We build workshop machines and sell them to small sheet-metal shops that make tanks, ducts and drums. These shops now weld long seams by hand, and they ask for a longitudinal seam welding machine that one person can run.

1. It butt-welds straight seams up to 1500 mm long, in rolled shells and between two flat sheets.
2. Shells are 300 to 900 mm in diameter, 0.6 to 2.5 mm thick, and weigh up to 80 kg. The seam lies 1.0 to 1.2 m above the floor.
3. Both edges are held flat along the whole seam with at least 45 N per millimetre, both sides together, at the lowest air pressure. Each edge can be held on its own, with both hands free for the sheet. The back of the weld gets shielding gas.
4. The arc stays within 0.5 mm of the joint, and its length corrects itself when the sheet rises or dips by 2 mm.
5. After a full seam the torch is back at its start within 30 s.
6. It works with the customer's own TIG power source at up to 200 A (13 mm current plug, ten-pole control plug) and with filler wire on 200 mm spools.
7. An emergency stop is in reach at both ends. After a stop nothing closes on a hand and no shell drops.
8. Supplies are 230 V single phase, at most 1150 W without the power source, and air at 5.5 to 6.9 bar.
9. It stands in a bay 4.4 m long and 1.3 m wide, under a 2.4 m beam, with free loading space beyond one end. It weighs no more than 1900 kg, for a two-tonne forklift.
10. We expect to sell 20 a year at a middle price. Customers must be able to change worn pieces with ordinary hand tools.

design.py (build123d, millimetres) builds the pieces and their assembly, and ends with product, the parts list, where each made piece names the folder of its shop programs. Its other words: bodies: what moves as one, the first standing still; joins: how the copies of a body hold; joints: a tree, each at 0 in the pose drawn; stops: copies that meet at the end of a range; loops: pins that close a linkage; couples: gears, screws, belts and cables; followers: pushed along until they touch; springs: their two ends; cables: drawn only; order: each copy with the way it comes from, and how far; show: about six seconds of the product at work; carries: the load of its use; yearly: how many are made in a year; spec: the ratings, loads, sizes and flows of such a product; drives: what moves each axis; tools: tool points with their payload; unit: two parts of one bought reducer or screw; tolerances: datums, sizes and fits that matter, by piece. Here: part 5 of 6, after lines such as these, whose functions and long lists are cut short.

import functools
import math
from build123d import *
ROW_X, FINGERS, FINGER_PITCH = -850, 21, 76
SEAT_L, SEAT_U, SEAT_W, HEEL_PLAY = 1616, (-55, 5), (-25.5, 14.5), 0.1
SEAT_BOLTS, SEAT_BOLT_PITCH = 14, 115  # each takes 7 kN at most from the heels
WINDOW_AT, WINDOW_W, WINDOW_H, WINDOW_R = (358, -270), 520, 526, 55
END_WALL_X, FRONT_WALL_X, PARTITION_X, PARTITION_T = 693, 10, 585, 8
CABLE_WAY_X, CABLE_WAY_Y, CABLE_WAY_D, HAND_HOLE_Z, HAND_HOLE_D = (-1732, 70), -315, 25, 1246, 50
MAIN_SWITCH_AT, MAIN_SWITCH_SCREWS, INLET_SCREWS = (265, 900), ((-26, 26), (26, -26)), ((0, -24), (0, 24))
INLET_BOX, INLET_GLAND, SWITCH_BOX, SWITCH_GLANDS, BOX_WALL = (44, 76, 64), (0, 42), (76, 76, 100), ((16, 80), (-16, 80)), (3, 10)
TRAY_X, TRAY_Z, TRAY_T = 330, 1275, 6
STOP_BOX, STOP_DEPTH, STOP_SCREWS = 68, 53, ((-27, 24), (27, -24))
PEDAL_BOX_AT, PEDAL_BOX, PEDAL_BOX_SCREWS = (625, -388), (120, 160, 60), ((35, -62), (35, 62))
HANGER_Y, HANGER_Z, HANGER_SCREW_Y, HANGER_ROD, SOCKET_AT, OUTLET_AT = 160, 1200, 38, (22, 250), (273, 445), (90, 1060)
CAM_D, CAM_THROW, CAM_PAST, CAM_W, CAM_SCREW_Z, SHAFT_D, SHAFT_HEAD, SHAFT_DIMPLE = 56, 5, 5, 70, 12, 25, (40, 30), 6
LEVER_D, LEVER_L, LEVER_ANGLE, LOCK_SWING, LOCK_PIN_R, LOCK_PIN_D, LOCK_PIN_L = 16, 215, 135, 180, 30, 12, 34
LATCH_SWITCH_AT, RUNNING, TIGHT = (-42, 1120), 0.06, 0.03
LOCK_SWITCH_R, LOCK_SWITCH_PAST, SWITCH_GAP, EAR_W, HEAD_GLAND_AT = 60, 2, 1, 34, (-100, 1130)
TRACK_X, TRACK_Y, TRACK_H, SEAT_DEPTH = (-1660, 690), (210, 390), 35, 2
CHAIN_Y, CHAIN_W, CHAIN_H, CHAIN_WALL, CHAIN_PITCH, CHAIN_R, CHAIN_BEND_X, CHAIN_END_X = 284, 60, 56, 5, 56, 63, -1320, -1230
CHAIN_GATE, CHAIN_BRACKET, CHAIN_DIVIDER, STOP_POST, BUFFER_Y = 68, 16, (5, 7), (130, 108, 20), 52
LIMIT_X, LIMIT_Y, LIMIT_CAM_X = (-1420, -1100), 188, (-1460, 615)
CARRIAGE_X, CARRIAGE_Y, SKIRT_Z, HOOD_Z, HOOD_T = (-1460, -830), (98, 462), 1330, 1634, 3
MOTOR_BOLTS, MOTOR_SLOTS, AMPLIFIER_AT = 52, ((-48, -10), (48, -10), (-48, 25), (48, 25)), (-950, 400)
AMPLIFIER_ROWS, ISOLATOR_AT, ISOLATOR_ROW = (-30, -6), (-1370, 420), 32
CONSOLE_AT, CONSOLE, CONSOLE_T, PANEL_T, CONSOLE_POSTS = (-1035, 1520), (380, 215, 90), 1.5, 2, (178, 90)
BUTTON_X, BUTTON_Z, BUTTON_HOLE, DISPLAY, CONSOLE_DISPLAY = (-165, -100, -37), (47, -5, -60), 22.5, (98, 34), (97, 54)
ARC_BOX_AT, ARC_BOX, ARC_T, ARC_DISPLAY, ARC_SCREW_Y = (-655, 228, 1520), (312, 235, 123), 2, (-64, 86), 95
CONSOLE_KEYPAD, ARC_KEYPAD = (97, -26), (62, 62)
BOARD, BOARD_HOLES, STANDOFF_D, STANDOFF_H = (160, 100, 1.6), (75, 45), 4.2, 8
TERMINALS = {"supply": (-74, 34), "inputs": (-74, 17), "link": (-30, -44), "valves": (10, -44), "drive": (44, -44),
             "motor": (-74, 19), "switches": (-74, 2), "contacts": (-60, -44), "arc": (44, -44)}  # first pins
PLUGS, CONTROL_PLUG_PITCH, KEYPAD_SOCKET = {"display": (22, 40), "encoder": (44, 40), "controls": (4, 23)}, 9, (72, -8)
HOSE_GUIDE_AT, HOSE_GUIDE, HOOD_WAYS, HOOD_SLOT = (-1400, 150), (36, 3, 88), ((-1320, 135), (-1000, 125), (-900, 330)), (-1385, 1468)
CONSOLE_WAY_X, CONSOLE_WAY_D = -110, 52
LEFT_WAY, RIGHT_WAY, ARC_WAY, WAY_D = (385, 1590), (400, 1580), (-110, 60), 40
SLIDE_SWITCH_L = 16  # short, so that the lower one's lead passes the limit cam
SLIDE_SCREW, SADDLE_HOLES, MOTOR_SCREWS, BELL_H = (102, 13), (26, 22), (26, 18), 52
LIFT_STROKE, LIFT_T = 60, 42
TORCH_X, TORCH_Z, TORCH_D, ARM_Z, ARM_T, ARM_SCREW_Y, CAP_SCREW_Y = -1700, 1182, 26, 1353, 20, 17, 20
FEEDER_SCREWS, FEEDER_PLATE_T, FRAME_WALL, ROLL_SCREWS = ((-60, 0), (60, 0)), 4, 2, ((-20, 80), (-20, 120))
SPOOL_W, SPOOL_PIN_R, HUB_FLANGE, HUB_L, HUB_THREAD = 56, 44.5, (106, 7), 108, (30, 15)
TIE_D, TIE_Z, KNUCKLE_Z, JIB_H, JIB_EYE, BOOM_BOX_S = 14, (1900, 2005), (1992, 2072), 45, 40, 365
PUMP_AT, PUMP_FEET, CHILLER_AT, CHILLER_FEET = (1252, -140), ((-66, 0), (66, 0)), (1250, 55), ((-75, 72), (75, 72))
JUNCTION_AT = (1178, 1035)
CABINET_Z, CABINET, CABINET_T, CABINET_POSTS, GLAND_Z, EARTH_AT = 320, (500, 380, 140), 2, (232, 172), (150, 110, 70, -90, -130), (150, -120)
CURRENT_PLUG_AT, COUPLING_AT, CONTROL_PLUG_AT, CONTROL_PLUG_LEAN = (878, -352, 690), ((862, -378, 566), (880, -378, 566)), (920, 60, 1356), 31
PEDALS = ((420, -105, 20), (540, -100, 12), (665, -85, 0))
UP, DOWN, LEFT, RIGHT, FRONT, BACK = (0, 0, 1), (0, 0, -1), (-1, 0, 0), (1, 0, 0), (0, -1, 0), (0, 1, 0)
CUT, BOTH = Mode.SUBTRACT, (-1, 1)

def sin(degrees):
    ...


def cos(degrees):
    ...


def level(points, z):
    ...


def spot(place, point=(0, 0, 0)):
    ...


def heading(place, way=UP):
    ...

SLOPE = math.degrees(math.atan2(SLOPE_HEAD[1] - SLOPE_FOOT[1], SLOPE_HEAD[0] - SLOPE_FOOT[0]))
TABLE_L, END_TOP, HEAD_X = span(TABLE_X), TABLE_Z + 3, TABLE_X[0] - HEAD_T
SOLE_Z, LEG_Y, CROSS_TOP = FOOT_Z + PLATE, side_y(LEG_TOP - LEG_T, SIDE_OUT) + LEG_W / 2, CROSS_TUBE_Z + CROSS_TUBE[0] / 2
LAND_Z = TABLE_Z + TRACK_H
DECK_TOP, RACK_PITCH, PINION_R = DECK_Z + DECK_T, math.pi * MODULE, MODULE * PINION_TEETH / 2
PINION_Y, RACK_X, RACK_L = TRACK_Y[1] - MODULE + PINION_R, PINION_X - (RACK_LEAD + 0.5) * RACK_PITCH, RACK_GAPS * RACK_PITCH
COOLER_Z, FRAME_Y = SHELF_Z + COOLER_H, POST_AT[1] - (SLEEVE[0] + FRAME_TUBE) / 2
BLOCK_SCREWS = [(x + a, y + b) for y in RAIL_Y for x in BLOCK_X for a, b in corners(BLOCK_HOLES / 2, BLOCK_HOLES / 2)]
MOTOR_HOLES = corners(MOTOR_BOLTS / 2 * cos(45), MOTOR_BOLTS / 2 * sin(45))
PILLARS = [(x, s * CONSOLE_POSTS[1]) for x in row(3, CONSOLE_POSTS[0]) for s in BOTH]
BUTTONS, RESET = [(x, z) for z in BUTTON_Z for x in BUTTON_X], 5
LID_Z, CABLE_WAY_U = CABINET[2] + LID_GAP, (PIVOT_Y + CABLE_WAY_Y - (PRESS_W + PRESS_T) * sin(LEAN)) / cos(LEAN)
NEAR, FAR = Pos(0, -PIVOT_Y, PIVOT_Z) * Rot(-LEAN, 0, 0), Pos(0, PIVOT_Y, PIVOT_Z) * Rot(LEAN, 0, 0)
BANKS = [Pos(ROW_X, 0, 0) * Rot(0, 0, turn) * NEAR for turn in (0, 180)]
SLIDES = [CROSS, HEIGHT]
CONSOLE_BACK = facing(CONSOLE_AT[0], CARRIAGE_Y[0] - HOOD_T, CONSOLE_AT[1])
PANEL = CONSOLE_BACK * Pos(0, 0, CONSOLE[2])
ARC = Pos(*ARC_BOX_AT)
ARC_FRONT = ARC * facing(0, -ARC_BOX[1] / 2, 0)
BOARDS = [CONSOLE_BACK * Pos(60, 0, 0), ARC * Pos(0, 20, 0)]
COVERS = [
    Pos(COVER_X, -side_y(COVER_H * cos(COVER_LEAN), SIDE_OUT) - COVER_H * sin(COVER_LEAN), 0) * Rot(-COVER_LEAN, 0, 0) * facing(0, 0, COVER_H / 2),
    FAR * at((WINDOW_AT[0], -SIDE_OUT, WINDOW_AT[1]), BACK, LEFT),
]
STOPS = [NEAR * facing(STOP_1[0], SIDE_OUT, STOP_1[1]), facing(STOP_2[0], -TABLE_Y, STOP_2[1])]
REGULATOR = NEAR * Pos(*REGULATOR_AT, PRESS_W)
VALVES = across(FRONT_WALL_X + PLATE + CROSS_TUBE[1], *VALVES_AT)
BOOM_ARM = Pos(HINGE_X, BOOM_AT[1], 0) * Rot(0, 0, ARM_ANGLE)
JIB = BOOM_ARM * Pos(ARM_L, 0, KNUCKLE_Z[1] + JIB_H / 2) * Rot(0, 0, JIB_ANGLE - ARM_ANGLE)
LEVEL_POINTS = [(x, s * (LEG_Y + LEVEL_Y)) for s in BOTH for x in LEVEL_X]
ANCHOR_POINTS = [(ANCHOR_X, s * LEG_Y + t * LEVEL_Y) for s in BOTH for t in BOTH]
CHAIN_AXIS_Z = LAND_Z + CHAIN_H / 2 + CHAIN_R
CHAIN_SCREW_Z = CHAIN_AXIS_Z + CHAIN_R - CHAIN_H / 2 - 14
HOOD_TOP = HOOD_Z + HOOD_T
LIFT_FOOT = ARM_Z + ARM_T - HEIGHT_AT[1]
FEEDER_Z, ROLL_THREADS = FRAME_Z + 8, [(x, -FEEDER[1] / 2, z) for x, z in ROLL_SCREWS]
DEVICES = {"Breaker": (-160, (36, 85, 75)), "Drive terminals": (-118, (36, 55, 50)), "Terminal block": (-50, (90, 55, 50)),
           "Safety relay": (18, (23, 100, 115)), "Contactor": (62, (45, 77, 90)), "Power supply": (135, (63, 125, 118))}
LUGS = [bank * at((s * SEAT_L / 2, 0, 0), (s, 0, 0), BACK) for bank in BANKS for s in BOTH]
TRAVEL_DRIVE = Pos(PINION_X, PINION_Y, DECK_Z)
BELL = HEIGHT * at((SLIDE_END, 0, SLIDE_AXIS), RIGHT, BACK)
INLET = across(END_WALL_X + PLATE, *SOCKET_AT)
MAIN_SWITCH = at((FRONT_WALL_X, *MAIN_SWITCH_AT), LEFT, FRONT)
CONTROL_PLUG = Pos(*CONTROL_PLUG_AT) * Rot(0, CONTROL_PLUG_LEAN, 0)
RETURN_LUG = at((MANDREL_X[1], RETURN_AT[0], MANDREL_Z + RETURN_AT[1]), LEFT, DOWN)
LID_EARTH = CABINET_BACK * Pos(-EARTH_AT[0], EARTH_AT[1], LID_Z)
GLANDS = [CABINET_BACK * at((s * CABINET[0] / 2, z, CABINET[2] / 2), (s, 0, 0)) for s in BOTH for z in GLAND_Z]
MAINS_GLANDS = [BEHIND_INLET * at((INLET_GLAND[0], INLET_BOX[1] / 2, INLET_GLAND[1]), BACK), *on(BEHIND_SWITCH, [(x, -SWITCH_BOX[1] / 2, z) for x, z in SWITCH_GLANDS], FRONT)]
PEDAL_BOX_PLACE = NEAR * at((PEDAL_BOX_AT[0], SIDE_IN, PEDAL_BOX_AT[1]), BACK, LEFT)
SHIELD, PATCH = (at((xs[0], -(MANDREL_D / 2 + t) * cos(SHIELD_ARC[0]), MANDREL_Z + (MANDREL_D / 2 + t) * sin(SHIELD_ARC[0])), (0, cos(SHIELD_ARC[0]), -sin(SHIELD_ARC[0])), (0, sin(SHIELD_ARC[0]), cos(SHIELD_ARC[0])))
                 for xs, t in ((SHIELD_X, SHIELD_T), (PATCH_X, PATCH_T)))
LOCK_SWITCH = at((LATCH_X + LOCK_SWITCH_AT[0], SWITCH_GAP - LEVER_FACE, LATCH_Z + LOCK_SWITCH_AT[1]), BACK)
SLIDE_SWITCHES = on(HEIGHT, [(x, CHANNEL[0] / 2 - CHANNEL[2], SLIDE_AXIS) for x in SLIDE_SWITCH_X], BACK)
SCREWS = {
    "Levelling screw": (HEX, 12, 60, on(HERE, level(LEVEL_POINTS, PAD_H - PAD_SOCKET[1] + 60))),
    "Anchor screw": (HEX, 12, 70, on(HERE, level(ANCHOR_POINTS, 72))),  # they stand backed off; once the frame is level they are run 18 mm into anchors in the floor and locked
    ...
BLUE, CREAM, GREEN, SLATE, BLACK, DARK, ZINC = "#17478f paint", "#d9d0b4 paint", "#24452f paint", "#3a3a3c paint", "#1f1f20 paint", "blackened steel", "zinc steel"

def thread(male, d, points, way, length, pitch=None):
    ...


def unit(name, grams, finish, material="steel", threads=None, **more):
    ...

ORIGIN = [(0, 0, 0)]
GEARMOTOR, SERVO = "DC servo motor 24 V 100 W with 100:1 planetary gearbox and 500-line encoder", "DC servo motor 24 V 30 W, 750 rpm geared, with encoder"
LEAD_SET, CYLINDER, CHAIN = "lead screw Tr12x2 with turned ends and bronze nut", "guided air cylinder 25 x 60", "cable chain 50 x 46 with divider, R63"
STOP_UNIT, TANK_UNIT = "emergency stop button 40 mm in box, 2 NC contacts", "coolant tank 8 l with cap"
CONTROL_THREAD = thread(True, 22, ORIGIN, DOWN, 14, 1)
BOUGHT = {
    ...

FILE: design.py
    "Chain bend": unit(CHAIN, 450, "black plastic", "PA6", thread(False, 6, [(CHAIN_END_X - CHAIN_BEND_X, s * 16, CHAIN_SCREW_Z - CHAIN_AXIS_Z) for s in BOTH], LEFT, CHAIN_BRACKET)),
    "Buffer": unit("rubber buffer 25 x 30 with stud M6", 25, "black rubber", "rubber", thread(True, 6, ORIGIN, DOWN, 8)),
    "Travel motor": unit(GEARMOTOR, 2400, BLACK, "steel", thread(False, 5, level(MOTOR_HOLES, 0), UP, 12)),
    "Travel rotor": unit(GEARMOTOR, 600, "steel"),
    "Travel output": unit(GEARMOTOR, 380, "steel"),
    "Amplifier": unit("four-quadrant servo amplifier 24 V, 6 A, 12 A peak, with inputs for enable, direction and two limits, and an encoder output", 380, "aluminium", "aluminium"),
    "Arc isolator": unit("arc voltage isolator 24 V with ignition filter, 100 V in, 10 V out", 320, "light grey plastic", "PC"),
    "Console pillar": unit("hexagon pillar M5 x 88.5", 36, "nickel", "brass", thread(True, 5, ORIGIN, DOWN, 8) + thread(False, 5, [(0, 0, CONSOLE[2] - CONSOLE_T)], DOWN, 12)),
    "Cabinet pillar": unit("hexagon pillar M5 x 142", 60, "nickel", "brass", thread(True, 5, ORIGIN, DOWN, 8) + thread(False, 5, [(0, 0, LID_Z - CABINET_T)], DOWN, 12)),
    "Start button": unit("push button 22 mm, 1 NO, 24 V", 40, "#2f7a55 plastic", "PA6", CONTROL_THREAD),
    "Halt button": unit("push button 22 mm, 1 NC, 24 V", 40, "#cf3b32 plastic", "PA6", CONTROL_THREAD),
    "Jog button": unit("push button 22 mm, 1 NO, 24 V", 40, "black plastic", "PA6", CONTROL_THREAD),
    "Reset button": unit("push button 22 mm, 1 NO, 24 V", 40, "white plastic", "PA6", CONTROL_THREAD),
    "Selector": unit("selector switch 22 mm, 24 V", 45, "black plastic", "PA6", CONTROL_THREAD),
    "Control nut": unit("ring nut M22 x 1", 3, "black plastic", "PA6", thread(False, 22, ORIGIN, UP, 7, 1)),
    "Display": unit("LCD module 2 x 16, 5 V", 55, "#8fa184 plastic", "PC"),
    "Console keypad": unit("membrane keypad, 6 keys", 15, "#4a4a4d plastic", "PC"),
    "Arc keypad": unit("membrane keypad, 7 keys", 15, "#4a4a4d plastic", "PC"),
    "Guide bush": unit("sintered bronze bush 12 x 16 x 25", 15, "bronze", "bronze"),
    "Lead screw": unit(LEAD_SET, 150, "steel"),
    "Lead nut": unit(LEAD_SET, 70, "bronze", "bronze"),
    "Coupling": unit("clamp coupling 8 x 8", 28, "aluminium", "aluminium"),
    "Height motor": unit(SERVO, 620, BLACK),
    "Height encoder": unit(SERVO, 90, "light grey plastic", "PA6"),
    "Height rotor": unit(SERVO, 240, "steel"),
    "Lift cylinder": unit(CYLINDER, 720, "aluminium", "aluminium"),
    "Lift rods": unit(CYLINDER, 440, "steel", "steel", thread(False, 6, [(LIFT_FOOT, s * ARM_SCREW_Y, LIFT_T / 2) for s in BOTH], RIGHT, 10)),
    "Torch": unit("water-cooled TIG machine torch 250 A with cold-wire guide", 520, "#232323 plastic", "brass"),
    "Spool hub": unit("spool hub with brake, 50 mm", 270, "#2b2b2b plastic", "PA6", thread(False, 10, ORIGIN, UP, 22) + thread(False, HUB_THREAD[0], [(0, 0, HUB_L)], DOWN, HUB_THREAD[1] + 5, 2)),
    "Spool nut": unit("hub nut with spacer for 200 mm spools", 90, "#2b2b2b plastic", "PA6", thread(True, HUB_THREAD[0], ORIGIN, DOWN, HUB_THREAD[1], 2)),
    "Feeder": unit("cold wire feeder with gear motor 24 V 60 W", 5200, GREEN, "steel", thread(False, 6, level(FEEDER_SCREWS, 0), UP, 12) + thread(False, 5, ROLL_THREADS, BACK, 16)),
    "Feeder drive": unit("four-roll wire drive with speed panel", 1850, "#37363a plastic", "aluminium"),
    "Boom box": unit("socket box 24 V for a work lamp", 700, "#1f6fc0 paint", "aluminium", thread(False, 6, [(s * 60, 0, 0) for s in BOTH], UP, 12)),
    "Tank": unit(TANK_UNIT, 1700, "#544d43 plastic", "HDPE"),
    "Tank cap": unit(TANK_UNIT, 260, "#b5282d plastic", "HDPE"),
    "Pump": unit("coolant pump with motor 230 V 250 W", 6200, "#2c2e32 paint", "aluminium"),

    "Chiller": unit("water chiller 230 V 400 W", 13000, BLACK, "steel", thread(False, 5, [(JUNCTION_AT[0] - CHILLER_AT[0] + 15, -85, JUNCTION_AT[1] - COOLER_Z + z) for z in (-40, 20)], BACK, 12)),
    "Junction box": unit("junction box IP55 with terminals, 230 V", 350, "#bdb6a6 plastic", "PC"),
    "Din rail": unit("top-hat rail 35 x 7.5", 130, ZINC),
    "Breaker": unit("two-pole circuit breaker 230 V 10 A with 30 mA residual-current trip (RCBO)", 230, "light grey plastic", "PA6"),
    "Drive terminals": unit("row of terminals 16 A with fuses of 10 A and 1 A", 80, "grey plastic", "PA6"),
    "Terminal block": unit("row of terminals 16 A with earth terminal and a fuse of 4 A", 180, "grey plastic", "PA6"),
    "Safety relay": unit("two-channel safety relay 24 V with monitored manual reset", 190, "yellow plastic", "PA6"),
    "Contactor": unit("contactor 24 V coil, 20 A, with mirror contact", 480, "dark grey plastic", "PA6"),
    "Power supply": unit("power supply 230 V to 24 V 10 A, 15 A peak", 1000, "aluminium", "aluminium"),
    "Gland": unit("cable gland M20 x 1.5", 12, "grey plastic", "PA6", thread(True, 20, ORIGIN, DOWN, 9, 1.5)),
    "Gland nut": unit("lock nut M20 x 1.5", 3, "grey plastic", "PA6", thread(False, 20, ORIGIN, UP, 6, 1.5)),
    "Mains inlet": unit("mains inlet connector 230 V 16 A, 2 poles and earth", 110, "grey paint", "aluminium"),
    "Main switch": unit("lockable rotary main switch, 2 poles, 230 V 16 A", 160, "red plastic", "PA6"),
    "Inlet box": unit("back box IP65 for a mains inlet, with an M20 entry", 90, "grey plastic", "PC",
                      thread(False, 4, level(INLET_SCREWS, 0), UP, 14) + thread(False, 20, [(INLET_GLAND[0], INLET_BOX[1] / 2, INLET_GLAND[1])], FRONT, BOX_WALL[1], 1.5)),
    "Switch box": unit("back box IP65 for a main switch, with two M20 entries", 190, "grey plastic", "PC",
                       thread(False, 4, level(MAIN_SWITCH_SCREWS, 0), UP, 14) + thread(False, 20, [(x, -SWITCH_BOX[1] / 2, z) for x, z in SWITCH_GLANDS], BACK, BOX_WALL[1], 1.5)),
    "Pedal box": unit("junction box IP55 with terminals, 24 V", 320, "#e9e9df plastic", "PC"),
    "Lid gasket": unit("self-adhesive EPDM foam gasket 12 x 6", 20, "black rubber", "foam"),
    "Hand hole grommet": unit("rubber grommet 50 x 8", 9, "black rubber", "rubber"),
    "Tube grommet": unit("rubber grommet 25 x 8", 4, "black rubber", "rubber"),
    "Beam grommet": unit("rubber grommet 25 x 20", 7, "black rubber", "rubber"),
    "Outlet grommet": unit("rubber grommet 70 x 12", 16, "black rubber", "rubber"),
    "End grommet": unit("rubber grommet 40 x 12", 9, "black rubber", "rubber"),
    "Console grommet": unit("rubber grommet 52 x 4.5", 7, "black rubber", "rubber"),
    "Arc grommet": unit("rubber grommet 40 x 2", 4, "black rubber", "rubber"),
    "Hood grommet": unit("rubber grommet 30 x 3", 3, "black rubber", "rubber"),
    "Slot grommet": unit("rubber grommet strip for 3 mm sheet, 250 long", 8, "black rubber", "rubber"),
    "Current plug": unit("welding cable plug 35-50, 250 A", 170, "black rubber", "brass"),
    "Water coupling": unit("quick coupling for 6 mm water hose", 60, "nickel", "brass"),
    "Control plug": unit("ten-pole plug to the welding power source, 24 V", 180, "#9a9892 paint", "aluminium"),
    "Stop box": unit(STOP_UNIT, 150, "#f2d416 plastic", "PC"),
    "Stop button": unit(STOP_UNIT, 45, "#d8352f plastic", "PA6"),
    "Stop guard": unit(STOP_UNIT, 20, "#f2d416 plastic", "PC"),
    "Pedal": unit("foot switch with hood, 24 V", 900, "#ecd21c paint", "aluminium"),
    "Regulator": unit("air filter regulator G1/4 with shut-off valve and gauge, 10 bar", 750, "#8d8b84 paint", "aluminium"),
    "Valve block": unit("two 3/3 closed-centre solenoid valves and one 5/2 with spring return, 24 V 2 W, with manual overrides, on a manifold", 780, "aluminium", "aluminium"),
}


def copies(name, last=1, first=1):
    return [f"{name}-{k}" for k in range(first, last + 1)]


def put(names, way=UP, travel=150):
    return {"put": [names] if isinstance(names, str) else names, "from": list(way), "travel": travel}


def guide(names, *moves):
    return {"put": [names] if isinstance(names, str) else names, "path": [list(move) for move in moves]}


def start(*names):
    return {"put": list(names)}


def group(name, way, travel, *steps):
    """What is built on the bench, and then put in as one."""
    return [{"group": name, "steps": list(steps)}, put("@" + name, way, travel)]


def drive(name, last=None, first=1, extra=10, then=None):
    """Each screw goes in along its axis; then: the way by which it comes to a tight place."""
    _, _, length, places = SCREWS[name]
    ways = {}
    for k in range(first, (last or len(places)) + 1):
        ways.setdefault(tuple(heading(places[k - 1])), []).append(f"{name}-{k}")
    if then:
        return [guide(names, Vector(*way) * (length + extra), then) for way, names in ways.items()]
    return [put(names, way, length + extra) for way, names in ways.items()]


def parts(steps):
    return [name for step in steps for name in (parts(step["steps"]) if "steps" in step else step["put"]) if name[0] != "@"]


def join(how, first, *others):
    return [[first, other, how] for other in others]


def bank_steps(k):
    """k: 1 for the front bank, 2 for the rear one."""
    inward, up, down = (heading(BANKS[k - 1], way) for way in (BACK, UP, DOWN))

    def share(count):
        return k * count, (k - 1) * count + 1

    return [
        put([f"Clamp hose-{k}", f"Hose belly-{k}"], down), put(copies("Hose clamp", *share(2)), down), *drive("Hose screw", *share(4)),
        *group(f"bank {k}", down, 250,
               start(f"Seating bar-{k}"), put(f"Adjusting plate-{k}", up), *drive("Seat screw", *share(3)),
               put(copies("Finger", *share(FINGERS)), inward, 300), put(copies("Tip", *share(FINGERS)), down, 30), *drive("Tip screw", *share(2 * FINGERS)),
               put(f"Heel rod-{k}", LEFT, SEAT_L + 50), *[put(f"Rod lug-{n}", heading(LUGS[n - 1]), 30) for n in (2 * k - 1, 2 * k)], *drive("Lug screw", *share(4)),
               put(copies("Finger spring", *share(FINGERS)), down, 40), put(copies("Spring screw", *share(FINGERS)), down, 60)),
        put(copies("Seat washer", *share(SEAT_BOLTS)), down, 30), *drive("Seat bolt", *share(SEAT_BOLTS)), *drive("Spacing screw", *share(9)),
    ]


def slide_steps(k):
    """k: 1 for the cross slide, 2 for the height slide."""
    ahead, behind = heading(SLIDES[k - 1], RIGHT), heading(SLIDES[k - 1], LEFT)
    driven, idle = 2 * k - 1, 2 * k
    return [
        *group(f"slide {k}", LEFT, 150,
               start(f"End block-{idle}"), put([f"Bearing outer-{idle}", f"Bearing inner-{idle}"], ahead, 20), put(copies("Guide rod", idle, driven), ahead, 30),
               *group(f"saddle {k}", ahead, 250, start(f"Saddle-{k}"), put(copies("Guide bush", idle, driven), ahead, 80), put(copies("Guide bush", idle + 4, driven + 4), behind, 80),
                      put([f"Lead nut-{k}", f"Lead screw-{k}"], ahead, 150), *drive("Nut screw", k, k, 20)),
               *group(f"end {k}", ahead, 80, start(f"End block-{driven}"), put([f"Bearing outer-{driven}", f"Bearing inner-{driven}"], behind, 20)),
               put(f"Slide channel-{k}", RIGHT, 80)),
        *drive("Slide screw", 4 * k, 4 * k - 3, 160),
    ]


def board_steps(k):
    out = heading(BOARDS[k - 1])
    return [put(copies("Standoff", 6 * k, 6 * k - 5), heading(BOARDS[k - 1], DOWN), 20), put(("Control board-1", "Arc board-1")[k - 1], out), *drive("Board screw", 6 * k, 6 * k - 5)]


OUTWARD = {1: FRONT, 2: BACK}
FRAME_STEPS = [
    start("Side plate-1"), put(["End wall-1", "Front wall-1", "Partition-1"], BACK, 300), put(copies("Base tube", 2) + ["Cross tube-1"], BACK, 900), put("Side plate-2", BACK),
    put(copies("Gusset", 2), UP, 500), put("Bulkhead-1", UP, 550), put("Pressure plate-1", (0, 0.2, 1)), put("Pressure plate-2", (0, -0.2, 1)), put(copies("Lip", 2), DOWN),
    put(copies("Rib", 10)), put(["Front tube-1", "Rear tube-1"]), put("Slope plate-1", (0, sin(SLOPE), cos(SLOPE))), put("Slope plate-2", (0, -sin(SLOPE), cos(SLOPE))),
    put("Head plate-1", LEFT), put("Tail plate-1", RIGHT), put("Pedal tray-1"), put(["Latch lug-1", "Latch stop-1", "Stay lug-1"], LEFT), put(copies("Gauge post", 2)), put(copies("Edge block", 4), FRONT),
    *[step for k in (1, 2) for step in group(f"leg {k}", OUTWARD[k], 200, start(f"Leg sole-{k}"), put(f"Leg web-{k}"), put(f"Leg cap-{k}"))],
    put(copies("Shelf strap", 2), RIGHT), put(copies("Shelf arm", 2), RIGHT),
    *[put(f"Lock nut-{k + 1}", (0, math.copysign(1, y - math.copysign(LEG_Y, y)), 0), 60) for k, (_, y) in enumerate(LEVEL_POINTS + ANCHOR_POINTS)],
    *[guide(f"{name}-{k + 1}", (0, 0, lift), (0, math.copysign(60, y - math.copysign(LEG_Y, y)), 0)) for name, lift, points in (("Levelling screw", 45.5, LEVEL_POINTS), ("Anchor screw", 52, ANCHOR_POINTS)) for k, (_, y) in enumerate(points)],
    put(copies("Foot pad", 6), DOWN, 20),
    *bank_steps(1), *bank_steps(2),
]
MANDREL_STEPS = [
    *group("mandrel", LEFT, 2400,
           start("Mandrel tube-1"), put("Mandrel cap-1", LEFT), put("Root plate-1", RIGHT), put("Nose-1", LEFT), put("Nose gusset-1", DOWN), put("Keeper-1", LEFT), put("Jack pad-1", DOWN),
           put("Jack hanger-1", DOWN), put("Jack fork-1", DOWN), put("Mandrel shield-1", heading(SHIELD, DOWN)), put("Mandrel patch-1", heading(PATCH, DOWN)), *drive("Patch screw"),
           put(copies("Root dowel", 2), RIGHT, 60), put(copies("Tilt nut", 4), LEFT, 30), *drive("Tilt screw"),
           put("Insert holder-1"), put("Water pipe-1"), put("Backing insert-1"), *drive("Insert screw"), put("Hose nipple-1", FRONT, 30), put("Hose nipple-2", DOWN, 30),
           put(copies("Pipe union", 2), RIGHT, 20), put("Return lug-1", LEFT, 30), *drive("Return screw")),
    put(copies("Root washer", 6), RIGHT, 30), *drive("Root screw"),
]
LATCH_STEPS = [
    {"group": "latch", "steps": [
        start("Latch cheek-2"), put("Latch guide-1", FRONT), put("Latch cheek-1", FRONT), put(copies("Lock pin", 2), FRONT, 40), put("Stay boss-1", BACK, 30),
        put("Latch stem-1", DOWN), put("Stem nut-1", UP, 40), guide("Vee block-1", (0, 0, 40), (-100, 0, 0)),
        put("Lock cam-1", LEFT), put("Lock shaft-1", FRONT), *drive("Cam screw"), put("Lock lever-1", (cos(LEVER_ANGLE), 0, sin(LEVER_ANGLE)), 60), *drive("Lever screw"),
        guide("Lock switch-1", (0, 40, 0), (-60, 0, 0)), guide("Small switch nut-1", (0, 25, 0), (-60, 0, 0))]},
    guide("@latch", (0, 0, -2 * CAM_THROW), (-200, 0, 0)),
]
TRACK_STEPS = [
    *group("gauges", UP, 200, start("Gauge rod-1"), put(copies("Gauge carrier", 2), RIGHT, 900), put(copies("Star knob", 2), UP, 30), put(copies("Gauge blade", 2), RIGHT, 30),
           put(copies("Wave washer", 4), RIGHT, 30), put(copies("Shoulder screw", 4), RIGHT, 30)),
    *drive("Gauge screw"), put("Track-1"), *drive("Track screw"), *drive("Track bolt"), put("Track rule-1", FRONT, 20), put(copies("Rail", 2) + ["Rack-1"]), *drive("Rail screw"), *drive("Rack screw"),
    put("Track end-1"), *drive("Track end screw"), put("Stop post-1"), *drive("Stop post screw"), put(copies("Buffer", 2), RIGHT, 30), put("Buffer-3", LEFT, 30),
    put(copies("Limit cam", 2), FRONT, 40), *drive("Limit cam screw"), put("Chain run-1"), *drive("Chain screw"),
]
CONTROLS = ["Start button-1", "Halt button-1", *copies("Jog button", 2), "Reset button-1", *copies("Selector", 4)]
CARRIAGE_STEPS = [
    put(copies("Runner block", 4), LEFT, 700), put(copies("Riser", 2)),
    *group("chassis", UP, 400,
           start("Deck-1"), put("Left end-1", LEFT), put("Right end-1", RIGHT), put(["Chain post-1", "Feeder post-1"]), put("Outrigger-1", RIGHT), put("Boom base-1"),
           put("Chain bend-1", UP, 300), *drive("Chain post screw"), put("Amplifier-1", UP, 300), *drive("Amplifier screw"), put(copies("Limit switch", 2), UP, 320), put(copies("Switch nut", 3, 2), UP, 60),
           put("Arc isolator-1", UP, 300), *drive("Isolator screw"), put("End grommet-1", LEFT, 30), put("End grommet-2", RIGHT, 30)),
    put(copies("Block washer", len(BLOCK_SCREWS)), UP, 20), *drive("Block screw"),
    *group("hood", UP, 500, start("Hood-1"), put("Hose guide-1"), put(copies("Hood nut", len(PILLARS)), BACK, 20), put(copies("Hood grommet", 3), UP, 20), put("Slot grommet-1", FRONT, 20)), *drive("Hood screw"),
    {"group": "travel drive", "steps": [start("Travel motor-1", "Travel rotor-1", "Travel output-1"), put("Motor plate-1", DOWN), *drive("Motor screw"), put("Pinion-1", DOWN, 80), *drive("Pinion screw")]},
    guide("@travel drive", (0, 20, 0), (0, 0, -8), (0, 200, 0)), put(copies("Motor washer", 4), DOWN, 20), *drive("Motor plate screw"), put("Rear cover-1", BACK), *drive("Rear cover screw"),
    *group("console", FRONT, 150, start("Console-1"), *board_steps(1)), put(copies("Console pillar", len(PILLARS)), FRONT, 120), put("Console grommet-1", FRONT, 120),
    *group("panel", FRONT, 100, start("Console panel-1"), put(CONTROLS, FRONT, 60), put(copies("Control nut", 9), BACK, 60), put("Display-1", BACK, 30), put("Console keypad-1", FRONT, 30)),
    *drive("Panel screw"),
    *group("arc box", RIGHT, 200, start("Arc chassis-1"), put(copies("Arc nut", 2), RIGHT, 15), put(copies("Arc nut", 4, 3), LEFT, 15), put("Arc grommet-1", BACK, 20),
           *board_steps(2), guide("Display-2", (0, 20, 0), (0, 0, 100)), put("Arc keypad-1", FRONT, 30),
           put("Arc bracket-1", DOWN), *drive("Chassis screw", extra=140), put("Arc cover-1", UP, 200), *drive("Arc cover screw")),
    *drive("Bracket screw"),
    *slide_steps(1), put("Handwheel-1", FRONT, 40), *drive("Wheel screw"), put("Slide bracket-1", LEFT), *drive("Saddle screw"),
    *slide_steps(2), put("Coupling-1", UP, 40), put("Motor bell-1", UP, 80), put(["Height motor-1", "Height encoder-1", "Height rotor-1"], UP, 80), *drive("Bell screw"),
    put("Slide guard-1", FRONT), *drive("Guard screw"), put(copies("Height switch", 2), BACK, 20), put(copies("Small switch nut", 3, 2), BACK, 40),
    *group("lift", LEFT, 150, start("Lift cylinder-1", "Lift rods-1"), put("Torch arm-1", DOWN), put(copies("Arm washer", 2), DOWN, 20), *drive("Arm screw")), *drive("Lift screw"),
    put("Torch-1", LEFT, 80), put("Torch cap-1", LEFT, 60), *drive("Torch screw"), put("Feeder collar-1", UP, 200),
    *group("feeder", UP, 200,
           start("Feeder beam-1"), put(["Feeder sleeve-1", "Spool arm-1", "Feeder plate-1"], BACK), put("Spool strut-1"), put("Spool hub-1", FRONT), *drive("Hub screw"), put("Spool nut-1", FRONT, 60),
           put("Feeder-1"), *drive("Feeder screw"), guide("Feeder drive-1", (0, -10, 0), (0, 0, 300)), *drive("Roll screw")),
    *drive("Sleeve screw"), *group("post", UP, 100, start("Boom foot-1"), put("Boom post-1"), put(copies("Boom lug", 2), LEFT)), put(copies("Flange washer", 4), UP, 20), *drive("Flange bolt"),
    *group("boom", heading(BOOM_ARM, RIGHT), 100, start("Hinge bar-1"), put(["Boom arm-1", "Boom tie-1"], heading(BOOM_ARM, RIGHT)), put("Knuckle-1", heading(BOOM_ARM, RIGHT))), *drive("Hinge bolt"),
    *group("jib", UP, 150, start("Jib-1"), put("Jib eye-1", heading(JIB, LEFT)), put("Boom box-1", heading(JIB, FRONT)), *drive("Boom box screw", extra=40)), *drive("Jib bolt"),
]
FITTING_STEPS = [
    *group("cabinet", LEFT, 700, start("Cabinet-1"), put(copies("Cabinet side", 2), LEFT, 150),
           *[step for k, way in ((1, BACK), (2, FRONT)) for last, first in [(k * len(GLAND_Z), (k - 1) * len(GLAND_Z) + 1)]
             for step in (put(copies("Gland", last, first), way, 30), put(copies("Gland nut", last, first), -Vector(way), 30))]),
    put(copies("Cabinet pillar", 4) + ["Din rail-1"], LEFT, 700), *drive("Din screw"), put("Earth washer-1", LEFT, 700), *drive("Earth screw"), guide([f"{name}-1" for name in DEVICES], (0, 0, 0.01), (-700, 0, 0)),
    *group("lid", LEFT, 600, start("Cabinet lid-1"), put("Lid gasket-1", RIGHT, 30), *drive("Lid earth screw"), put("Earth washer-2", RIGHT, 20), put("Earth nut-1", RIGHT, 20)), *drive("Lid screw"), put("Service door-1", LEFT), *drive("Door screw"),
    guide("Valve block-1", (80, 0, 0), (0, 0, 60), (0, 400, 0)), *drive("Valve screw"), guide("Regulator-1", (0, 0, -40), (0, -400, 0)), *drive("Regulator screw", extra=30, then=(0, -400, 0)),
    {"group": "switch box", "steps": [start("Switch box-1"), put(copies("Gland", len(GLANDS) + 3, len(GLANDS) + 2), DOWN, 30)]}, guide("@switch box", (120, 0, 0), (0, 400, 0)),
    put("Main switch-1", LEFT), *drive("Main switch screw"), put("Outlet grommet-1", RIGHT, 30),
    {"group": "inlet box", "steps": [start("Inlet box-1"), put(f"Gland-{len(GLANDS) + 1}", UP, 30)]}, guide("@inlet box", (-5, 0, 0), (0, 0, -200), (250, 0, 0)),
    guide("Pedal box-1", (0, 40, 0), (-200, 0, 0), (0, -300, 0)), guide(copies("Pedal box screw", 2), Vector(*heading(PEDAL_BOX_PLACE)) * 80, (-200, 0, 0), (0, -300, 0)),
    put("Beam grommet-1", heading(NEAR, DOWN), 30), guide("Beam grommet-2", Vector(*heading(NEAR, DOWN)) * 120, (WINDOW_AT[0] - CABLE_WAY_X[1], 0, 0), (0, -300, 0)),
    *[guide(f"Tube grommet-{k}", (0, 0, 42), (0, -150, 0)) for k in (1, 2)], put(copies("Hand hole grommet", 2), FRONT, 30),
    put("Mains inlet-1", RIGHT), *drive("Inlet screw"), put(["Stop box-1", "Stop button-1"], heading(STOPS[0])), put(["Stop box-2", "Stop button-2", "Stop guard-1"], FRONT), *drive("Stop box screw"),
    put("Edge cover-1", FRONT), *drive("Edge screw"), *group("hanger", RIGHT, 100, start("Hanger block-1"), put("Hanger rod-1", RIGHT, 50)), *drive("Hanger screw"),
    put("Shelf-1", RIGHT, 600),
    *group("tray", UP, 100, start("Cooler tray-1"), put(copies("Cooler nut", 4), DOWN, 60), put(copies("Tray boss", 4), DOWN, 50), put(copies("Rivet nut", 2), FRONT, 30),
           *group("stand", UP, 100, start("Tank stand-1"), put(copies("Cooler nut", 8, 5), DOWN, 80))),
    *drive("Shelf bolt", extra=50),
    put("Chiller-1", UP, 300), put("Pump-1", UP, 300), *drive("Cooler screw"), put("Junction box-1", UP, 300), *drive("Junction screw"), put(["Tank-1", "Tank cap-1"], UP, 300), *drive("Tank screw", 2, extra=300), *drive("Tank screw", 3, 3, then=(0, -200, 0)), *drive("Tank screw", 4, 4, 300),
    *[step for k in (2, 1) for step in group(f"cover {k}", heading(COVERS[k - 1]), 100, start(f"Access cover-{k}"), put(f"Handle-{k}", heading(COVERS[k - 1])), *drive("Handle screw", 2 * k, 2 * k - 1))],
    *drive("Cover screw"), *[put(pedal) for pedal in copies("Pedal", 3)], put(["Current plug-1", *copies("Water coupling", 2)], FRONT), put("Control plug-1"),
]

CLAMPS = ["front clamp", "rear clamp"]
TORCH_BODIES = {
    "pinion": ["Pinion-1", "Travel output-1", "Pinion screw-1"],
    "travel rotor": ["Travel rotor-1"],
    "cross screw": ["Lead screw-1", *copies("Bearing inner", 2), "Handwheel-1", "Wheel screw-1"],
    "cross saddle": ["Saddle-1", *copies("Guide bush", 2), *copies("Guide bush", 6, 5), "Lead nut-1", "Nut screw-1", "Slide bracket-1", *copies("Saddle screw", 4), "Slide channel-2", *copies("End block", 4, 3), *copies("Bearing outer", 4, 3),
                     *copies("Guide rod", 4, 3), *copies("Slide screw", 8, 5), "Slide guard-1", *copies("Guard screw", 2), "Motor bell-1", "Height motor-1", "Height encoder-1", *copies("Bell screw", 4),
                     *copies("Height switch", 2), *copies("Small switch nut", 3, 2)],
    "height screw": ["Lead screw-2", *copies("Bearing inner", 4, 3), "Coupling-1", "Height rotor-1"],
    "height saddle": ["Saddle-2", *copies("Guide bush", 4, 3), *copies("Guide bush", 8, 7), "Lead nut-2", "Nut screw-2", "Lift cylinder-1", *copies("Lift screw", 4)],
    "torch": ["Lift rods-1", "Torch arm-1", "Torch cap-1", "Torch-1", *copies("Arm washer", 2), *copies("Arm screw", 2), *copies("Torch screw", 2)],
}


def joint(name, kind, parent, body, point, axis, limits=None, **more):
    return {"name": name, "type": kind, "on": parent, "moves": body, "at": list(point), "axis": list(axis), **({"range": list(limits)} if limits else {}), **more}


def bank_copies(name, k, each=1):
    return copies(name, k * each * FINGERS, (k - 1) * each * FINGERS + 1)


def cable(d, finish, *way):
    """way: a body's name, then the points on it, then the next body's name."""
    body, points = "frame", []
    for item in way:
        if isinstance(item, str):
            body = item
        else:
            points.append((body, Vector(*item)))
    through = []
    for k, (body, point) in enumerate(points):
        before, after = points[max(k - 1, 0)][1], points[min(k + 1, len(points) - 1)][1]
        legs = [leg for leg in (point - before, after - point) if leg.length]
        tangent = sum((leg / leg.length ** 2 for leg in legs), Vector()).normalized()
        through.append([body, [round(v, 1) for v in point], [round(v, 3) for v in tangent]])
    return {"d": d, "finish": finish, "through": through}


def coil(centre, reach, turns, start, creep, droop, sag=0):
    """Loops of spare length; each lies further on by creep, and sinks by droop toward the front and by sag away from the pedestal."""
    angles = [start - 60 * k for k in range(round(6 * turns) + 1)]
    return [Vector(*centre) + Vector(*creep) * (start - a) / 360 + Vector(reach[0] * cos(a), reach[1] * sin(a), droop * sin(a) - sag * cos(a)) for a in angles]


def gland_way(k, *inside, off=0):
    """Down beside the cabinet, through a drip loop into the k-th gland, and on to a terminal."""
    x, y, z = spot(GLANDS[k - 1])
    fall = x - 115 - 14 * ((k - 1) % len(GLAND_Z))
    way = [(fall, 102, 570), (fall, 105, z + 45), (fall + 34, 105, z - 16), (x - 36, 88, z - 18), (x - 4, 52, z - 3), (x, 24, z), (x, -12, z)]
    return [(a + off, y + math.copysign(1, y) * out, c) for a, out, c in way] + list(inside)


def terminal(name, y=0, side=1, x=565):
    """The way into a terminal above (1) or below (-1) a device on the rail."""
    centre, (_, h, _) = DEVICES[name]
    return [(x, y - centre, CABINET_Z + side * (h / 2 + rise)) for rise in (26, 0)]


def outlet(y, z):
    """Out through the end wall."""
    return [(END_WALL_X + x, OUTLET_AT[0] + y, OUTLET_AT[1] + z) for x in (-15, 30)]


def tube_way(y):
    """Along the floor of the front tube, and down through the pressure plate into the pedestal."""
    x, y = CABLE_WAY_X[1], CABLE_WAY_Y + y
    return [(-1600, y, 1212), (-1590, y, 1212), (x - 130, y, 1212), (x - 120, y, 1212), (x - 48, y, 1236), (x - 12, y, 1232), (x, y, 1206), (x, y, 1160), (x + 5, y - 15, 880), (x + 90, y - 35, 720)]


def beam_way(y):
    """Across under the pressure plate, and up into the front tube."""
    x, y = CABLE_WAY_X[0], CABLE_WAY_Y + y
    return [(x - 38, y + 115, 1112), (x - 8, y + 30, 1114), (x, y, 1145), (x, y, 1206), (x + 12, y, 1232), (x + 48, y, 1236)]


def amplifier_way(x, k=0):
    """Down into the amplifier's row of terminals for power (0) or for signals (1)."""
    return [(AMPLIFIER_AT[0] + x, AMPLIFIER_AT[1] + AMPLIFIER_ROWS[k], DECK_TOP + z) for z in (72, 46)]


def isolator_way(side, y=0):
    """Down into the isolator's terminals for torch and work (-1) or for the arc control (1)."""
    return [(ISOLATOR_AT[0] + side * ISOLATOR_ROW, ISOLATOR_AT[1] + y, DECK_TOP + z) for z in (72, 46)]


def chain_way(y, r):
    """Through the cable chain from its fixed end, y off its middle and on a bend of radius r."""
    y, z = CHAIN_Y + y, CHAIN_AXIS_Z - r
    return [(TRACK_X[1] + 20, y, z + 7), (TRACK_X[1] - 40, y, z + 7), (TRACK_X[1] - 110, y, z), (TRACK_X[1] - 120, y, z), "carriage", (CHAIN_BEND_X + 40, y, z),
            *[(CHAIN_BEND_X - r * sin(a), y, CHAIN_AXIS_Z - r * cos(a)) for a in (0, 45, 90, 135, 180)], *[(x, y, CHAIN_AXIS_Z + r) for x in (CHAIN_BEND_X + 20, CHAIN_END_X - 20, CHAIN_END_X)]]


def terminal_way(k, name, pin=0):
    """Round the edge of the k-th board into one of its terminals."""
    x, y = TERMINALS[name]
    along = 5.08 * pin
    way = [(x - 2, y - along, 14)] if x < -BOARD_HOLES[0] + 5 else [(-108, -48, 24), *[(-70, -72, 20)] * (x > -40), (x + along - 20, -72, 16), (x + along, y - 2, 14)]
    return [spot(BOARDS[k - 1], p) for p in way]


def plug_way(k, name, along=3.75):
    """Down into a plug of the k-th board."""
    return [spot(BOARDS[k - 1], (PLUGS[name][0] + along, PLUGS[name][1], z)) for z in (26, 14)]


def keypad_way(k):
    """Round the edge of the k-th board into its socket for a flat tail."""
    return [spot(BOARDS[k - 1], (KEYPAD_SOCKET[0] + x, KEYPAD_SOCKET[1], z)) for x, z in ((22, 32), (20, 14), (3, 10.6))]


def console_way(x, z, *end):
    """In through the console's back."""
    way = CONSOLE_WAY_X + x
    return [spot(CONSOLE_BACK, p) for p in ((way - 8, z, -38), (way + 2, z, -2), (way + 38, z, 24))] + (terminal_way(1, *end) if end else [])


def arc_way(x, z, *end):
    """In through the arc control's back."""
    return [spot(ARC, (ARC_WAY[0] + x + off, ARC_BOX[1] / 2 - depth, ARC_WAY[1] + z - drop)) for off, depth, drop in ((0, 0, 0), (-8, 40, 14))] + (terminal_way(2, *end) if end else [])


def right_way(y, z):
    return [(CARRIAGE_X[1] + x, RIGHT_WAY[0] + y, RIGHT_WAY[1] + z) for x in (-60, 5)] + [(-780, RIGHT_WAY[0] + y - 16, RIGHT_WAY[1] + z)]


def left_way(y, z):
    return [(CARRIAGE_X[0] + x, LEFT_WAY[0] + y, LEFT_WAY[1] + z) for x in (40, -20)]


def back(points):
    return points[::-1]


# Supply rails
#   230 V, 10 A: inlet > main switch > RCBO > power supply (1.3 A), and > terminals > junction box > pump (1.4 A) and chiller (2.4 A); frame and cabinet lid have their own earth screws.
#   24 V, 10 A, 15 A peak, from the power supply. Through a 4 A fuse: safety relay, pedals, switches and the console's board (1 A); nothing on this rail moves.
#   24 V for all five drives: the same through the contactor to the drive terminals; by a 1 A fuse to the valves' coils, and by a 10 A fuse and the drive cable
#     to the amplifier's terminals, and from there to the arc control, the feeder and the lamp socket.
#   5 V, 1 A, on each board from its own converter: processor, display, keys and the height encoder.
# Stop circuit
#   Either stop button opens both channels of the safety relay, which drops the contactor: travel, height, wire and arc stop, the torch lift's valve springs back to "up",
#   and the clamps' valves go to their closed centre, so that no pedal shuts a bank and no shell drops. The relay closes again only when the reset button, which is wired
#   to it through the contactor's mirror contact, is pressed and let go. Its signal contact goes by the control cable to the board's READY input:
#   the cycle is given up and needs a new Start.
# Drives and inputs
#   travel motor 4.2 A, limited to 8 A, and its encoder: amplifier. The console's board gives it speed, direction and enable, so that a dead board means standstill,
#     and counts the encoder, which the amplifier repeats. Both limit switches go to the amplifier, and on to the board.
#   height motor 1.3 A, limited to 3.2 A, its encoder, home switch and lower limit switch: the arc control's board; the lead screw needs no brake.
#   arc voltage: sense leads from torch and welding return to the isolator, which gives the arc control's board 0 to 10 V and an "arc burns" contact.
#   wire feeder 2.5 A: its own driver, started by a relay of the arc control's board once the arc burns.
#   valves, five coils of 0.1 A: their plus comes from the drive terminals; the console's board switches their minus through the control cable.
#   pedals (front clamp, rear clamp, release), latch switch and lock switch: terminals, control cable, opto-couplers on the console's board,
#     which clamps only when the latch is shut and its lever lies on the pin past centre.
#   Start, Halt, two Jog buttons and four selectors: each has its own plug and its own pin of the processor.
#   The welding power source stands apart, switches the gas and is started through the control plug by a dry relay contact of the arc control's board.
#   Mains cord, return cable, air and gas hoses are drawn without the plugs at their far ends
LEAD_BLACK, LEAD_GREY, AIR, WATER, GAS = "black rubber", "#8c8b86 plastic", "#3d9be0 plastic", "#6d5641 rubber", "#b0663a rubber"
SLEEVE_END, SLEEVE_START = (790, 300, 1362), (-1170, 302, 1503)
CABLES = [
    # mains
    cable(9, LEAD_BLACK, (747, *SOCKET_AT), (775, 273, 425), (820, 273, 340), (917, 273, 321), (982, 273, 430), (957, 265, 560), (930, 245, 740), (960, 222, 825), (1040, 178, 818)),
    cable(9, LEAD_BLACK, spot(INLET, (0, 0, -16)), spot(INLET, (0, 12, -44)), *[spot(MAINS_GLANDS[0], (0, 0, z)) for z in (-8, 30)], (620, 275, 590), (500, 285, 680), (250, 262, 745), (135, 250, 768),
          *[spot(MAINS_GLANDS[2], (0, 0, z)) for z in (45, -8)], spot(MAIN_SWITCH, (10, 0, -62))),
    cable(9, LEAD_BLACK, spot(MAIN_SWITCH, (-10, 0, -62)), *[spot(MAINS_GLANDS[1], (0, 0, z)) for z in (-8, 45)], (135, 290, 768), (260, 330, 715), (375, 350, 640), *gland_way(1, (530, 185, 445), *terminal("Breaker", 8, x=545))),
    cable(6, LEAD_BLACK, *back(terminal("Breaker", 8, -1, 540)), (540, 110, 212), (540, -85, 200), *terminal("Power supply", 0, -1, 540)),
    cable(4, LEAD_BLACK, *back(terminal("Breaker", -8, -1)), (565, 118, 230), *terminal("Terminal block", 26, -1)),
    cable(3, "#8fb82a plastic", *back(terminal("Terminal block", 38, -1, 575)), (576, 120, 222), (579, EARTH_AT[0] - 4, CABINET_Z + EARTH_AT[1])),
    cable(3, "#8fb82a plastic", (579, EARTH_AT[0] + 4, CABINET_Z + EARTH_AT[1]), (540, 180, 180), (480, 185, 175), spot(LID_EARTH, (0, 0, -8))),
    cable(8, LEAD_GREY, (1178, -80, 1093), (1170, -70, 1130), (1110, 30, 1110), (850, 100, 1050), *back(outlet(14, -14)), (600, 60, 960), (520, -20, 720), (420, -240, 660), (352, -340, 630),
          *gland_way(10, (545, -20, 185), (562, 55, 215), *terminal("Terminal block", 32, -1))),
    cable(7, LEAD_GREY, (1220, -90, 1040), (1250, -100, 1045), (1268, -140, 1035), (1268, -165, 1000)),
    cable(7, LEAD_GREY, (1220, -65, 1070), (1255, -62, 1066), (1280, -30, 1060)),
    # 24 V and the stop circuit
    cable(4, "red plastic", *back(terminal("Power supply", 18)), (565, -92, 420), *terminal("Contactor", -12)),
    cable(3, "red plastic", *back(terminal("Power supply", -18, -1, 570)), (570, -70, 205), *terminal("Terminal block", -38, -1, 572)),
    cable(3, "red plastic", *back(terminal("Terminal block", -38, x=572)), (572, 0, 404), *terminal("Safety relay", x=572)),
    cable(3, "red plastic", *back(terminal("Safety relay", side=-1, x=530)), (530, -34, 232), *terminal("Contactor", 8, -1, 530)),
    cable(3, LEAD_GREY, *back(terminal("Contactor", 14, x=520)), (512, -36, 408), *terminal("Safety relay", x=500)),
    cable(4, "red plastic", *back(terminal("Contactor", -8, -1, 574)), (574, 20, 222), *terminal("Drive terminals", -10, -1, 574)),
    cable(5, LEAD_GREY, *back(terminal("Drive terminals", -10)), (565, 84, 396), *terminal("Terminal block", 10)),
    cable(7, LEAD_GREY, spot(STOPS[0], (0, -STOP_BOX / 2, 26)), (672, -396, 975), (600, -408, 905), (530, -405, 790), (440, -362, 680), *gland_way(6, (518, -60, 455), *terminal("Safety relay", x=520))),
    cable(6, LEAD_GREY, spot(STOPS[1], (STOP_BOX / 2, 0, 9)), (-1750, -397, 1248), (-1728, -380, HAND_HOLE_Z), (-1690, -340, 1230), *tube_way(-6), (330, -352, 650),
          *gland_way(7, (540, -60, 432), *terminal("Safety relay", x=548))),
    cable(6, LEAD_GREY, *back(gland_way(5, (505, 30, 198), *terminal("Safety relay", side=-1, x=500))), (375, 320, 665), (580, 140, 890), *outlet(14, 16), (795, 170, 1120), (822, 248, 1245), (772, 262, 1368), *chain_way(-21, 69),
          (-1178, 230, 1515), *console_way(2, 16), *[spot(PANEL, (BUTTONS[RESET][0] + x, BUTTONS[RESET][1], z)) for x, z in ((-12, -62), (0, -42))]),
    cable(3, LEAD_GREY, *back(terminal("Safety relay", side=-1, x=560)), (560, 0, 232), *terminal("Terminal block", -30, -1, 560)),
    # valves, latch and lock switches, pedals
    cable(7, LEAD_GREY, spot(VALVES, (0, 60, 36)), (170, 232, 725), (230, 270, 725), (360, 342, 640), *gland_way(2, (545, 160, 428), *terminal("Drive terminals", 8))),
    cable(5, LEAD_BLACK, (-1830, *LATCH_SWITCH_AT), (-1803, -52, 1118), (-1783, -100, 1114), *beam_way(5), *tube_way(5), (318, -345, 650), *gland_way(8, (530, -180, 408), (555, -20, 420), *terminal("Terminal block", -28), off=3)),
    cable(4, LEAD_BLACK, "latch", spot(LOCK_SWITCH, (0, 0, 35)), (-1986, -5, 822), (-1986, -10, 850), (-1980, -44, 876), (-1960, -51, 920), (-1950, -51, 960), (-1950, -51, 1090), (-1950, -52, 1115), (-1956, -66, 1160),
          "frame", (-1942, -94, 1166), (-1918, -100, 1138), *[(HEAD_X + x, *HEAD_GLAND_AT) for x in (-26, 24)], (-1805, -118, 1120), *beam_way(0), *tube_way(0), (312, -349, 650),
          *gland_way(8, (524, -180, 408), (555, -10, 426), *terminal("Terminal block", -20), off=-3)),
    *[cable(6, LEAD_GREY, spot(Pos(x, y, TRAY_Z + TRAY_T) * Rot(0, 0, turn), (0, 95, 25)), (x - 10, y + 135, 1320), (x + 10, y + 135, 1366), (x + 30, y + 80, 1392), (690 + 12 * k, -130 - 15 * k, 1394 - 4 * k), (765, -290 + 20 * k, 1320), *route,
            (525 - 20 * k, -362, 670 - 8 * k), (555, -347, 632 - 8 * k), *[spot(PEDAL_BOX_PLACE, (42 - 14 * k, -PEDAL_BOX[1] / 2 - drop, 30)) for drop in (22, 0)])
      for k, ((x, y, turn), route) in enumerate(zip(PEDALS, (
          [(815, -405, 1200), (765, -445, 1066), (680, -440, 975), (630, -420, 890), (560, -410, 780)],
          [(835, -335, 1160), (830, -335, 1020), (765, -410, 905), (657, -415, 914), (575, -410, 880), (520, -405, 760)],
          [(820, -330, 1150), (790, -385, 940), (835, -420, 865), (790, -420, 795), (745, -420, 840), (700, -420, 900), (590, -415, 850), (500, -405, 750)])))],
    cable(7, LEAD_GREY, *[spot(PEDAL_BOX_PLACE, (-20, -PEDAL_BOX[1] / 2 - drop, 30)) for drop in (0, 35)], (600, -330, 590), (480, -320, 610), (385, -338, 622), *gland_way(9, (552, -10, 222), *terminal("Terminal block", -20, -1))),
    # carriage
    cable(10, LEAD_BLACK, *back(gland_way(3, (530, 180, 405), (556, 90, 425), *terminal("Terminal block"))), (410, 310, 680), (590, 125, 890), *outlet(20, 4), (800, 170, 1110), (830, 250, 1240), (775, 266, 1345), *chain_way(-19, 80),
          (-1170, 232, 1512), *console_way(-4, 8, "supply", 0.5)),
    *[cable(5, LEAD_BLACK, "carriage", console_way(-4, 8)[2], *terminal_way(1, name, 3)) for name in ("inputs", "valves")],
    cable(9, LEAD_BLACK, *back(gland_way(4, (545, 165, 226), *terminal("Drive terminals", 8, -1))), (395, 312, 672), (595, 125, 870), *outlet(1, -22), (805, 165, 1090), (842, 255, 1225), (780, 275, 1340),
          *chain_way(-9, 80), (-1120, 295, 1525), (-1025, 345, 1535), *amplifier_way(-40)),
    cable(5, LEAD_GREY, "carriage", *back(console_way(-4, -9, "drive", 1.5)), (-1120, 230, 1510), (-1000, 355, 1530), *amplifier_way(-12, 1)),
    cable(4, LEAD_GREY, "carriage", *back(amplifier_way(5, 1)), (-985, 352, 1538), (-1115, 225, 1530), *console_way(12, -4), spot(BOARDS[0], (-85, 52, 38)), spot(BOARDS[0], (22, 50, 42)), *plug_way(1, "encoder")),
    cable(8, LEAD_GREY, "carriage", *back(amplifier_way(20)), (-990, 390, 1580), (-1150, PINION_Y, 1610), spot(TRAVEL_DRIVE, (34, 0, 202))),
    cable(5, LEAD_GREY, "carriage", *back(amplifier_way(30, 1)), (-985, 405, 1585), (-1150, PINION_Y + 9, 1612), spot(TRAVEL_DRIVE, (34, 5, 202))),

    *[cable(4, LEAD_BLACK, "carriage", (x, LIMIT_Y, LAND_Z + 108), (x, LIMIT_Y, 1470), (x + 35, 200, 1505), *route, (-1018 + 8 * k, 375, 1520), *amplifier_way(-38 + 8 * k, 1))
      for k, (x, route) in enumerate(zip(LIMIT_X, ([(-1200, 215, 1540), (-1080, 280, 1530)], [])))],
    cable(4, LEAD_BLACK, "carriage", *back(amplifier_way(-22, 1)), (-1005, 360, 1526), (-1128, 230, 1520), *console_way(-14, 0, "inputs", 6.5)),
    cable(7, LEAD_BLACK, "carriage", *back(amplifier_way(5)), (-935, 385, 1560), *right_way(0, 6), *arc_way(0, 6, "supply", 0.5)),
    cable(4, LEAD_BLACK, "carriage", *back(console_way(8, 6, "link", 1)), (-1100, 215, 1566), *right_way(8, 6), *arc_way(8, 6, "link", 1)),
    *[cable(d, LEAD_GREY, "cross saddle", spot(BELL, (dx, -44, BELL_H + 88)), (-1490, 50 + dx, 1640), "carriage", (-1440 + dx, 20, 1570), (-1415 + dx, 30, 1490), (-1400 + dx, 75, HOOD_SLOT[1]), (-1398 + dx, 115, HOOD_SLOT[1]),
            (-1300, 215 + dx, 1490), (-1050, 250 + dx, 1590), *right_way(dx - 4, -5), *end)
      for d, dx, end in ((6, -2, arc_way(-6, -5, "motor", 0.5)), (3, 4, [*arc_way(0, -7), spot(BOARDS[1], (-70, 48, 42)), spot(BOARDS[1], (25, 42, 42)), *plug_way(2, "encoder")]))],
    *[cable(3, LEAD_BLACK, "cross saddle", spot(switch, (0, 0, SLIDE_SWITCH_L + 5)), *route, (-1526, 146, 1448 + 4 * k), "carriage", (-1490, 112, 1466 + 4 * k), (-1476, 48, 1470 + 4 * k), (-1440, 35, 1468), (-1424 + 4 * k, 75, HOOD_SLOT[1]),
            (-1422 + 4 * k, 115, HOOD_SLOT[1]), (-1310, 225, 1496 + 4 * k), (-1050, 262, 1596 + 4 * k), *right_way(-10 + 2 * k, 1 + 4 * k), *arc_way(-10 + 2 * k, 1 + 4 * k, "switches", 1 + k))
      for k, (switch, route) in enumerate(zip(SLIDE_SWITCHES, ([(-1562, 123, 1340), (-1560, 132, 1395)], [(-1558, 134, 1464)])))],
    cable(6, LEAD_GREY, "carriage", *back(amplifier_way(-10)), (-985, 335, 1545), (-1100, 235, 1575), (-1230, 170, 1580), (-1310, 140, 1595), (*HOOD_WAYS[0], HOOD_TOP), (-1300, 85, 1730), (-1190, 48, 1835), (-1040, 130, 1925), (-990, 190, 1935), (-985, 215, 1912)),
    cable(6, LEAD_BLACK, "carriage", (-875, 252, 1890), (-865, 285, 1885), (-771, 335, 1784), (-700, 385, 1650), (-735, 392, 1585), *arc_way(8, -2, "contacts", 2.5)),
    cable(6, LEAD_BLACK, "carriage", *back(amplifier_way(35)), (-905, 338, 1580), (*HOOD_WAYS[2], HOOD_TOP), (-850, 420, 1700), (-705, 540, 1790), (-682, 552, 2040), (-678, 505, 2116), (-690, 400, 2105),
          spot(JIB, (BOOM_BOX_S + 160, -40, 24)), spot(JIB, (BOOM_BOX_S + 114, -40, 28))),
    cable(8, LEAD_BLACK, "carriage", *[spot(JIB, (s, -30, z)) for s, z in ((30, -30), (15, -110), (85, -160), (155, -110), (200, -50), (BOOM_BOX_S - 100, -30))]),
    *[cable(3, "blue plastic", "carriage", spot(PANEL, (x, z, -42)), spot(PANEL, (x + 5, z, -53)), spot(PANEL, (x + 24, z, -56)), spot(BOARDS[0], (PLUGS["controls"][0] + CONTROL_PLUG_PITCH * k - 18, PLUGS["controls"][1] - k, 36)),
            *plug_way(1, "controls", CONTROL_PLUG_PITCH * k + 1.25))
      for k, (x, z) in enumerate(BUTTONS[:RESET] + BUTTONS[RESET + 1:])],
    *[cable(1, "light grey plastic", "carriage", spot(face, (*place, depth)), spot(face, (*place, depth - 15)), *way)
      for k, face, ends in ((1, PANEL, ((CONSOLE_DISPLAY, -10), (CONSOLE_KEYPAD, PANEL_T))), (2, ARC_FRONT, ((ARC_DISPLAY, -ARC_T - 10), (ARC_KEYPAD, 0))))
      for (place, depth), way in zip(ends, (plug_way(k, "display"), keypad_way(k)))],
    # arc voltage
    cable(3, LEAD_BLACK, "torch", (TORCH_X + 10, 9, TORCH_Z + 216), (-1716, 140, 1506), "carriage", (-1728, 305, 1574), (-1660, 388, 1586), (-1560, 398, 1584), *back(left_way(11, -6)), (-1403, 402, 1550), *isolator_way(-1, -10)),
    cable(3, LEAD_BLACK, "mandrel", spot(RETURN_LUG, (0, 8, 4)), spot(RETURN_LUG, (30, 18, 22)), spot(RETURN_LUG, (90, 14, 12)), "frame", (305, -25, 578), (392, 4, 604), (484, 32, 755), (590, 72, 995), *outlet(9, 8),
          (800, 180, 1100), (836, 268, 1240), (778, 303, 1362), *chain_way(20, 70), (-1195, 322, 1500), (-1210, 350, 1506), (-1290, 360, 1512), (-1385, 420, 1520), *isolator_way(-1, 10)),
    cable(4, LEAD_GREY, "carriage", *back(isolator_way(1)), (-1315, 365, 1535), (-1230, 350, 1548), (-1000, 385, 1600), *right_way(11, 0), *arc_way(0, -1, "arc", 1.5)),
    # torch leads, filler wire and welding return. Water-cooled current cable, water hose and gas hose share a sleeve, but lie singly in the chain, on bends of eight diameters and more
    *[cable(6, LEAD_BLACK, (*end[:2], end[2] - 70), end, (end[0], end[1], 640), (886, -362, 760)) for end in COUPLING_AT],
    cable(6, LEAD_GREY, *[spot(CONTROL_PLUG, (x, 0, 0)) for x in (20, -14, -20)], (868, 64, 1368), (846, 78, 1326), (834, 125, 1302), (800, 215, 1320), (765, 275, 1348), *chain_way(-0.5, 82), (-1130, 295, 1515), (-1020, 320, 1565),
          *right_way(6, -6), *arc_way(0, -10, "contacts", 0.5)),
    cable(18, LEAD_BLACK, (*CURRENT_PLUG_AT[:2], CURRENT_PLUG_AT[2] - 90), CURRENT_PLUG_AT, (882, -352, 740), (900, -352, 820), (932, -352, 965), (946, -345, 1120), (925, -280, 1215), (870, -60, 1250), (858, 170, 1290), (838, 268, 1342), SLEEVE_END),
    *[cable(d, LEAD_BLACK, SLEEVE_END, *chain_way(y, r), SLEEVE_START) for d, y, r in ((9, 12.5, 80), (6, 21, 82), (6, 12, 69))],
    cable(18, LEAD_BLACK, "carriage", SLEEVE_START, *[(-1150 + 62 * sin(a), 330 - 28 * cos(a), 1558 - 55 * cos(a)) for a in range(0, 181, 45)], (-1290, 362, 1596), *left_way(-4, -4), (-1560, 383, 1586), (-1655, 374, 1584), (-1716, 298, 1570),
          "torch", (-1728, 145, 1500), (TORCH_X, 9, TORCH_Z + 216)),
    cable(7, LEAD_GREY, "carriage", (-854, 128, 1832), (-822, 118, 1812), (-845, 88, 1730), (-935, 82, 1682), (HOOD_WAYS[1][0] + 7, HOOD_WAYS[1][1] - 6, HOOD_TOP + 9), (HOOD_WAYS[1][0] - 7, HOOD_WAYS[1][1] + 5, HOOD_TOP - 14), (-1065, 180, 1570), (-1200, 190, 1490), (-1345, 135, HOOD_SLOT[1]), (-1370, 80, HOOD_SLOT[1]),
          (-1460, -40, 1490), "torch", (-1590, -45, 1400), (-1635, -5, 1318), (-1652, 0, 1279.5)),
    cable(16, LEAD_BLACK, "mandrel", *[spot(RETURN_LUG, (x, 0, 9.5)) for x in (60, 95)], "frame", (305, -40, 585), (390, -10, 612), (480, 20, 760), (590, 62, 990), *outlet(-2, -2), (785, 98, 1100), (815, 125, 1190),
          *coil((1110, 100, 1205), (265, 135), 3.3, 120, (8, -12, 8), 4, 48), (1412, 10, 1050), (1425, 30, 900)),
    cable(24, LEAD_BLACK, (925, -330, 1170), (867, -335, 1020), (845, -350, 895), (872, -364, 828), (930, -372, 805), (992, -360, 838), (1025, -335, 935), (1015, -320, 1064), (960, -315, 1165)),
    cable(8, LEAD_BLACK, (890, -350, 770), (912, -347, 680), (927, -345, 580), (933, -340, 381), (942, -340, 245), (975, -340, 159)),
    cable(6, "red plastic", *[(975 + 20 * sin(a), -340, 139 + 20 * cos(a)) for a in range(0, 361, 30)]),
    # air
    cable(8, AIR, *back(coil((1200, 300, 1205), (150, 130), 2.5, 60, (8, -14, -14), 25)), (1180, 440, 1120), (1160, 300, 660), (936, 205, 559), (796, 150, 470), (710, 105, 375), (645, 70, 430), (610, -20, 590), (420, -190, 700),
          (250, -222, 830), spot(REGULATOR, (0, 0, -230))),
    cable(8, LEAD_BLACK, spot(REGULATOR, (-57, 0, -178)), (145, -215, 965), (140, -180, 820), (165, -20, 680), (140, 120, 632), spot(VALVES, (-63, 0, 10))),
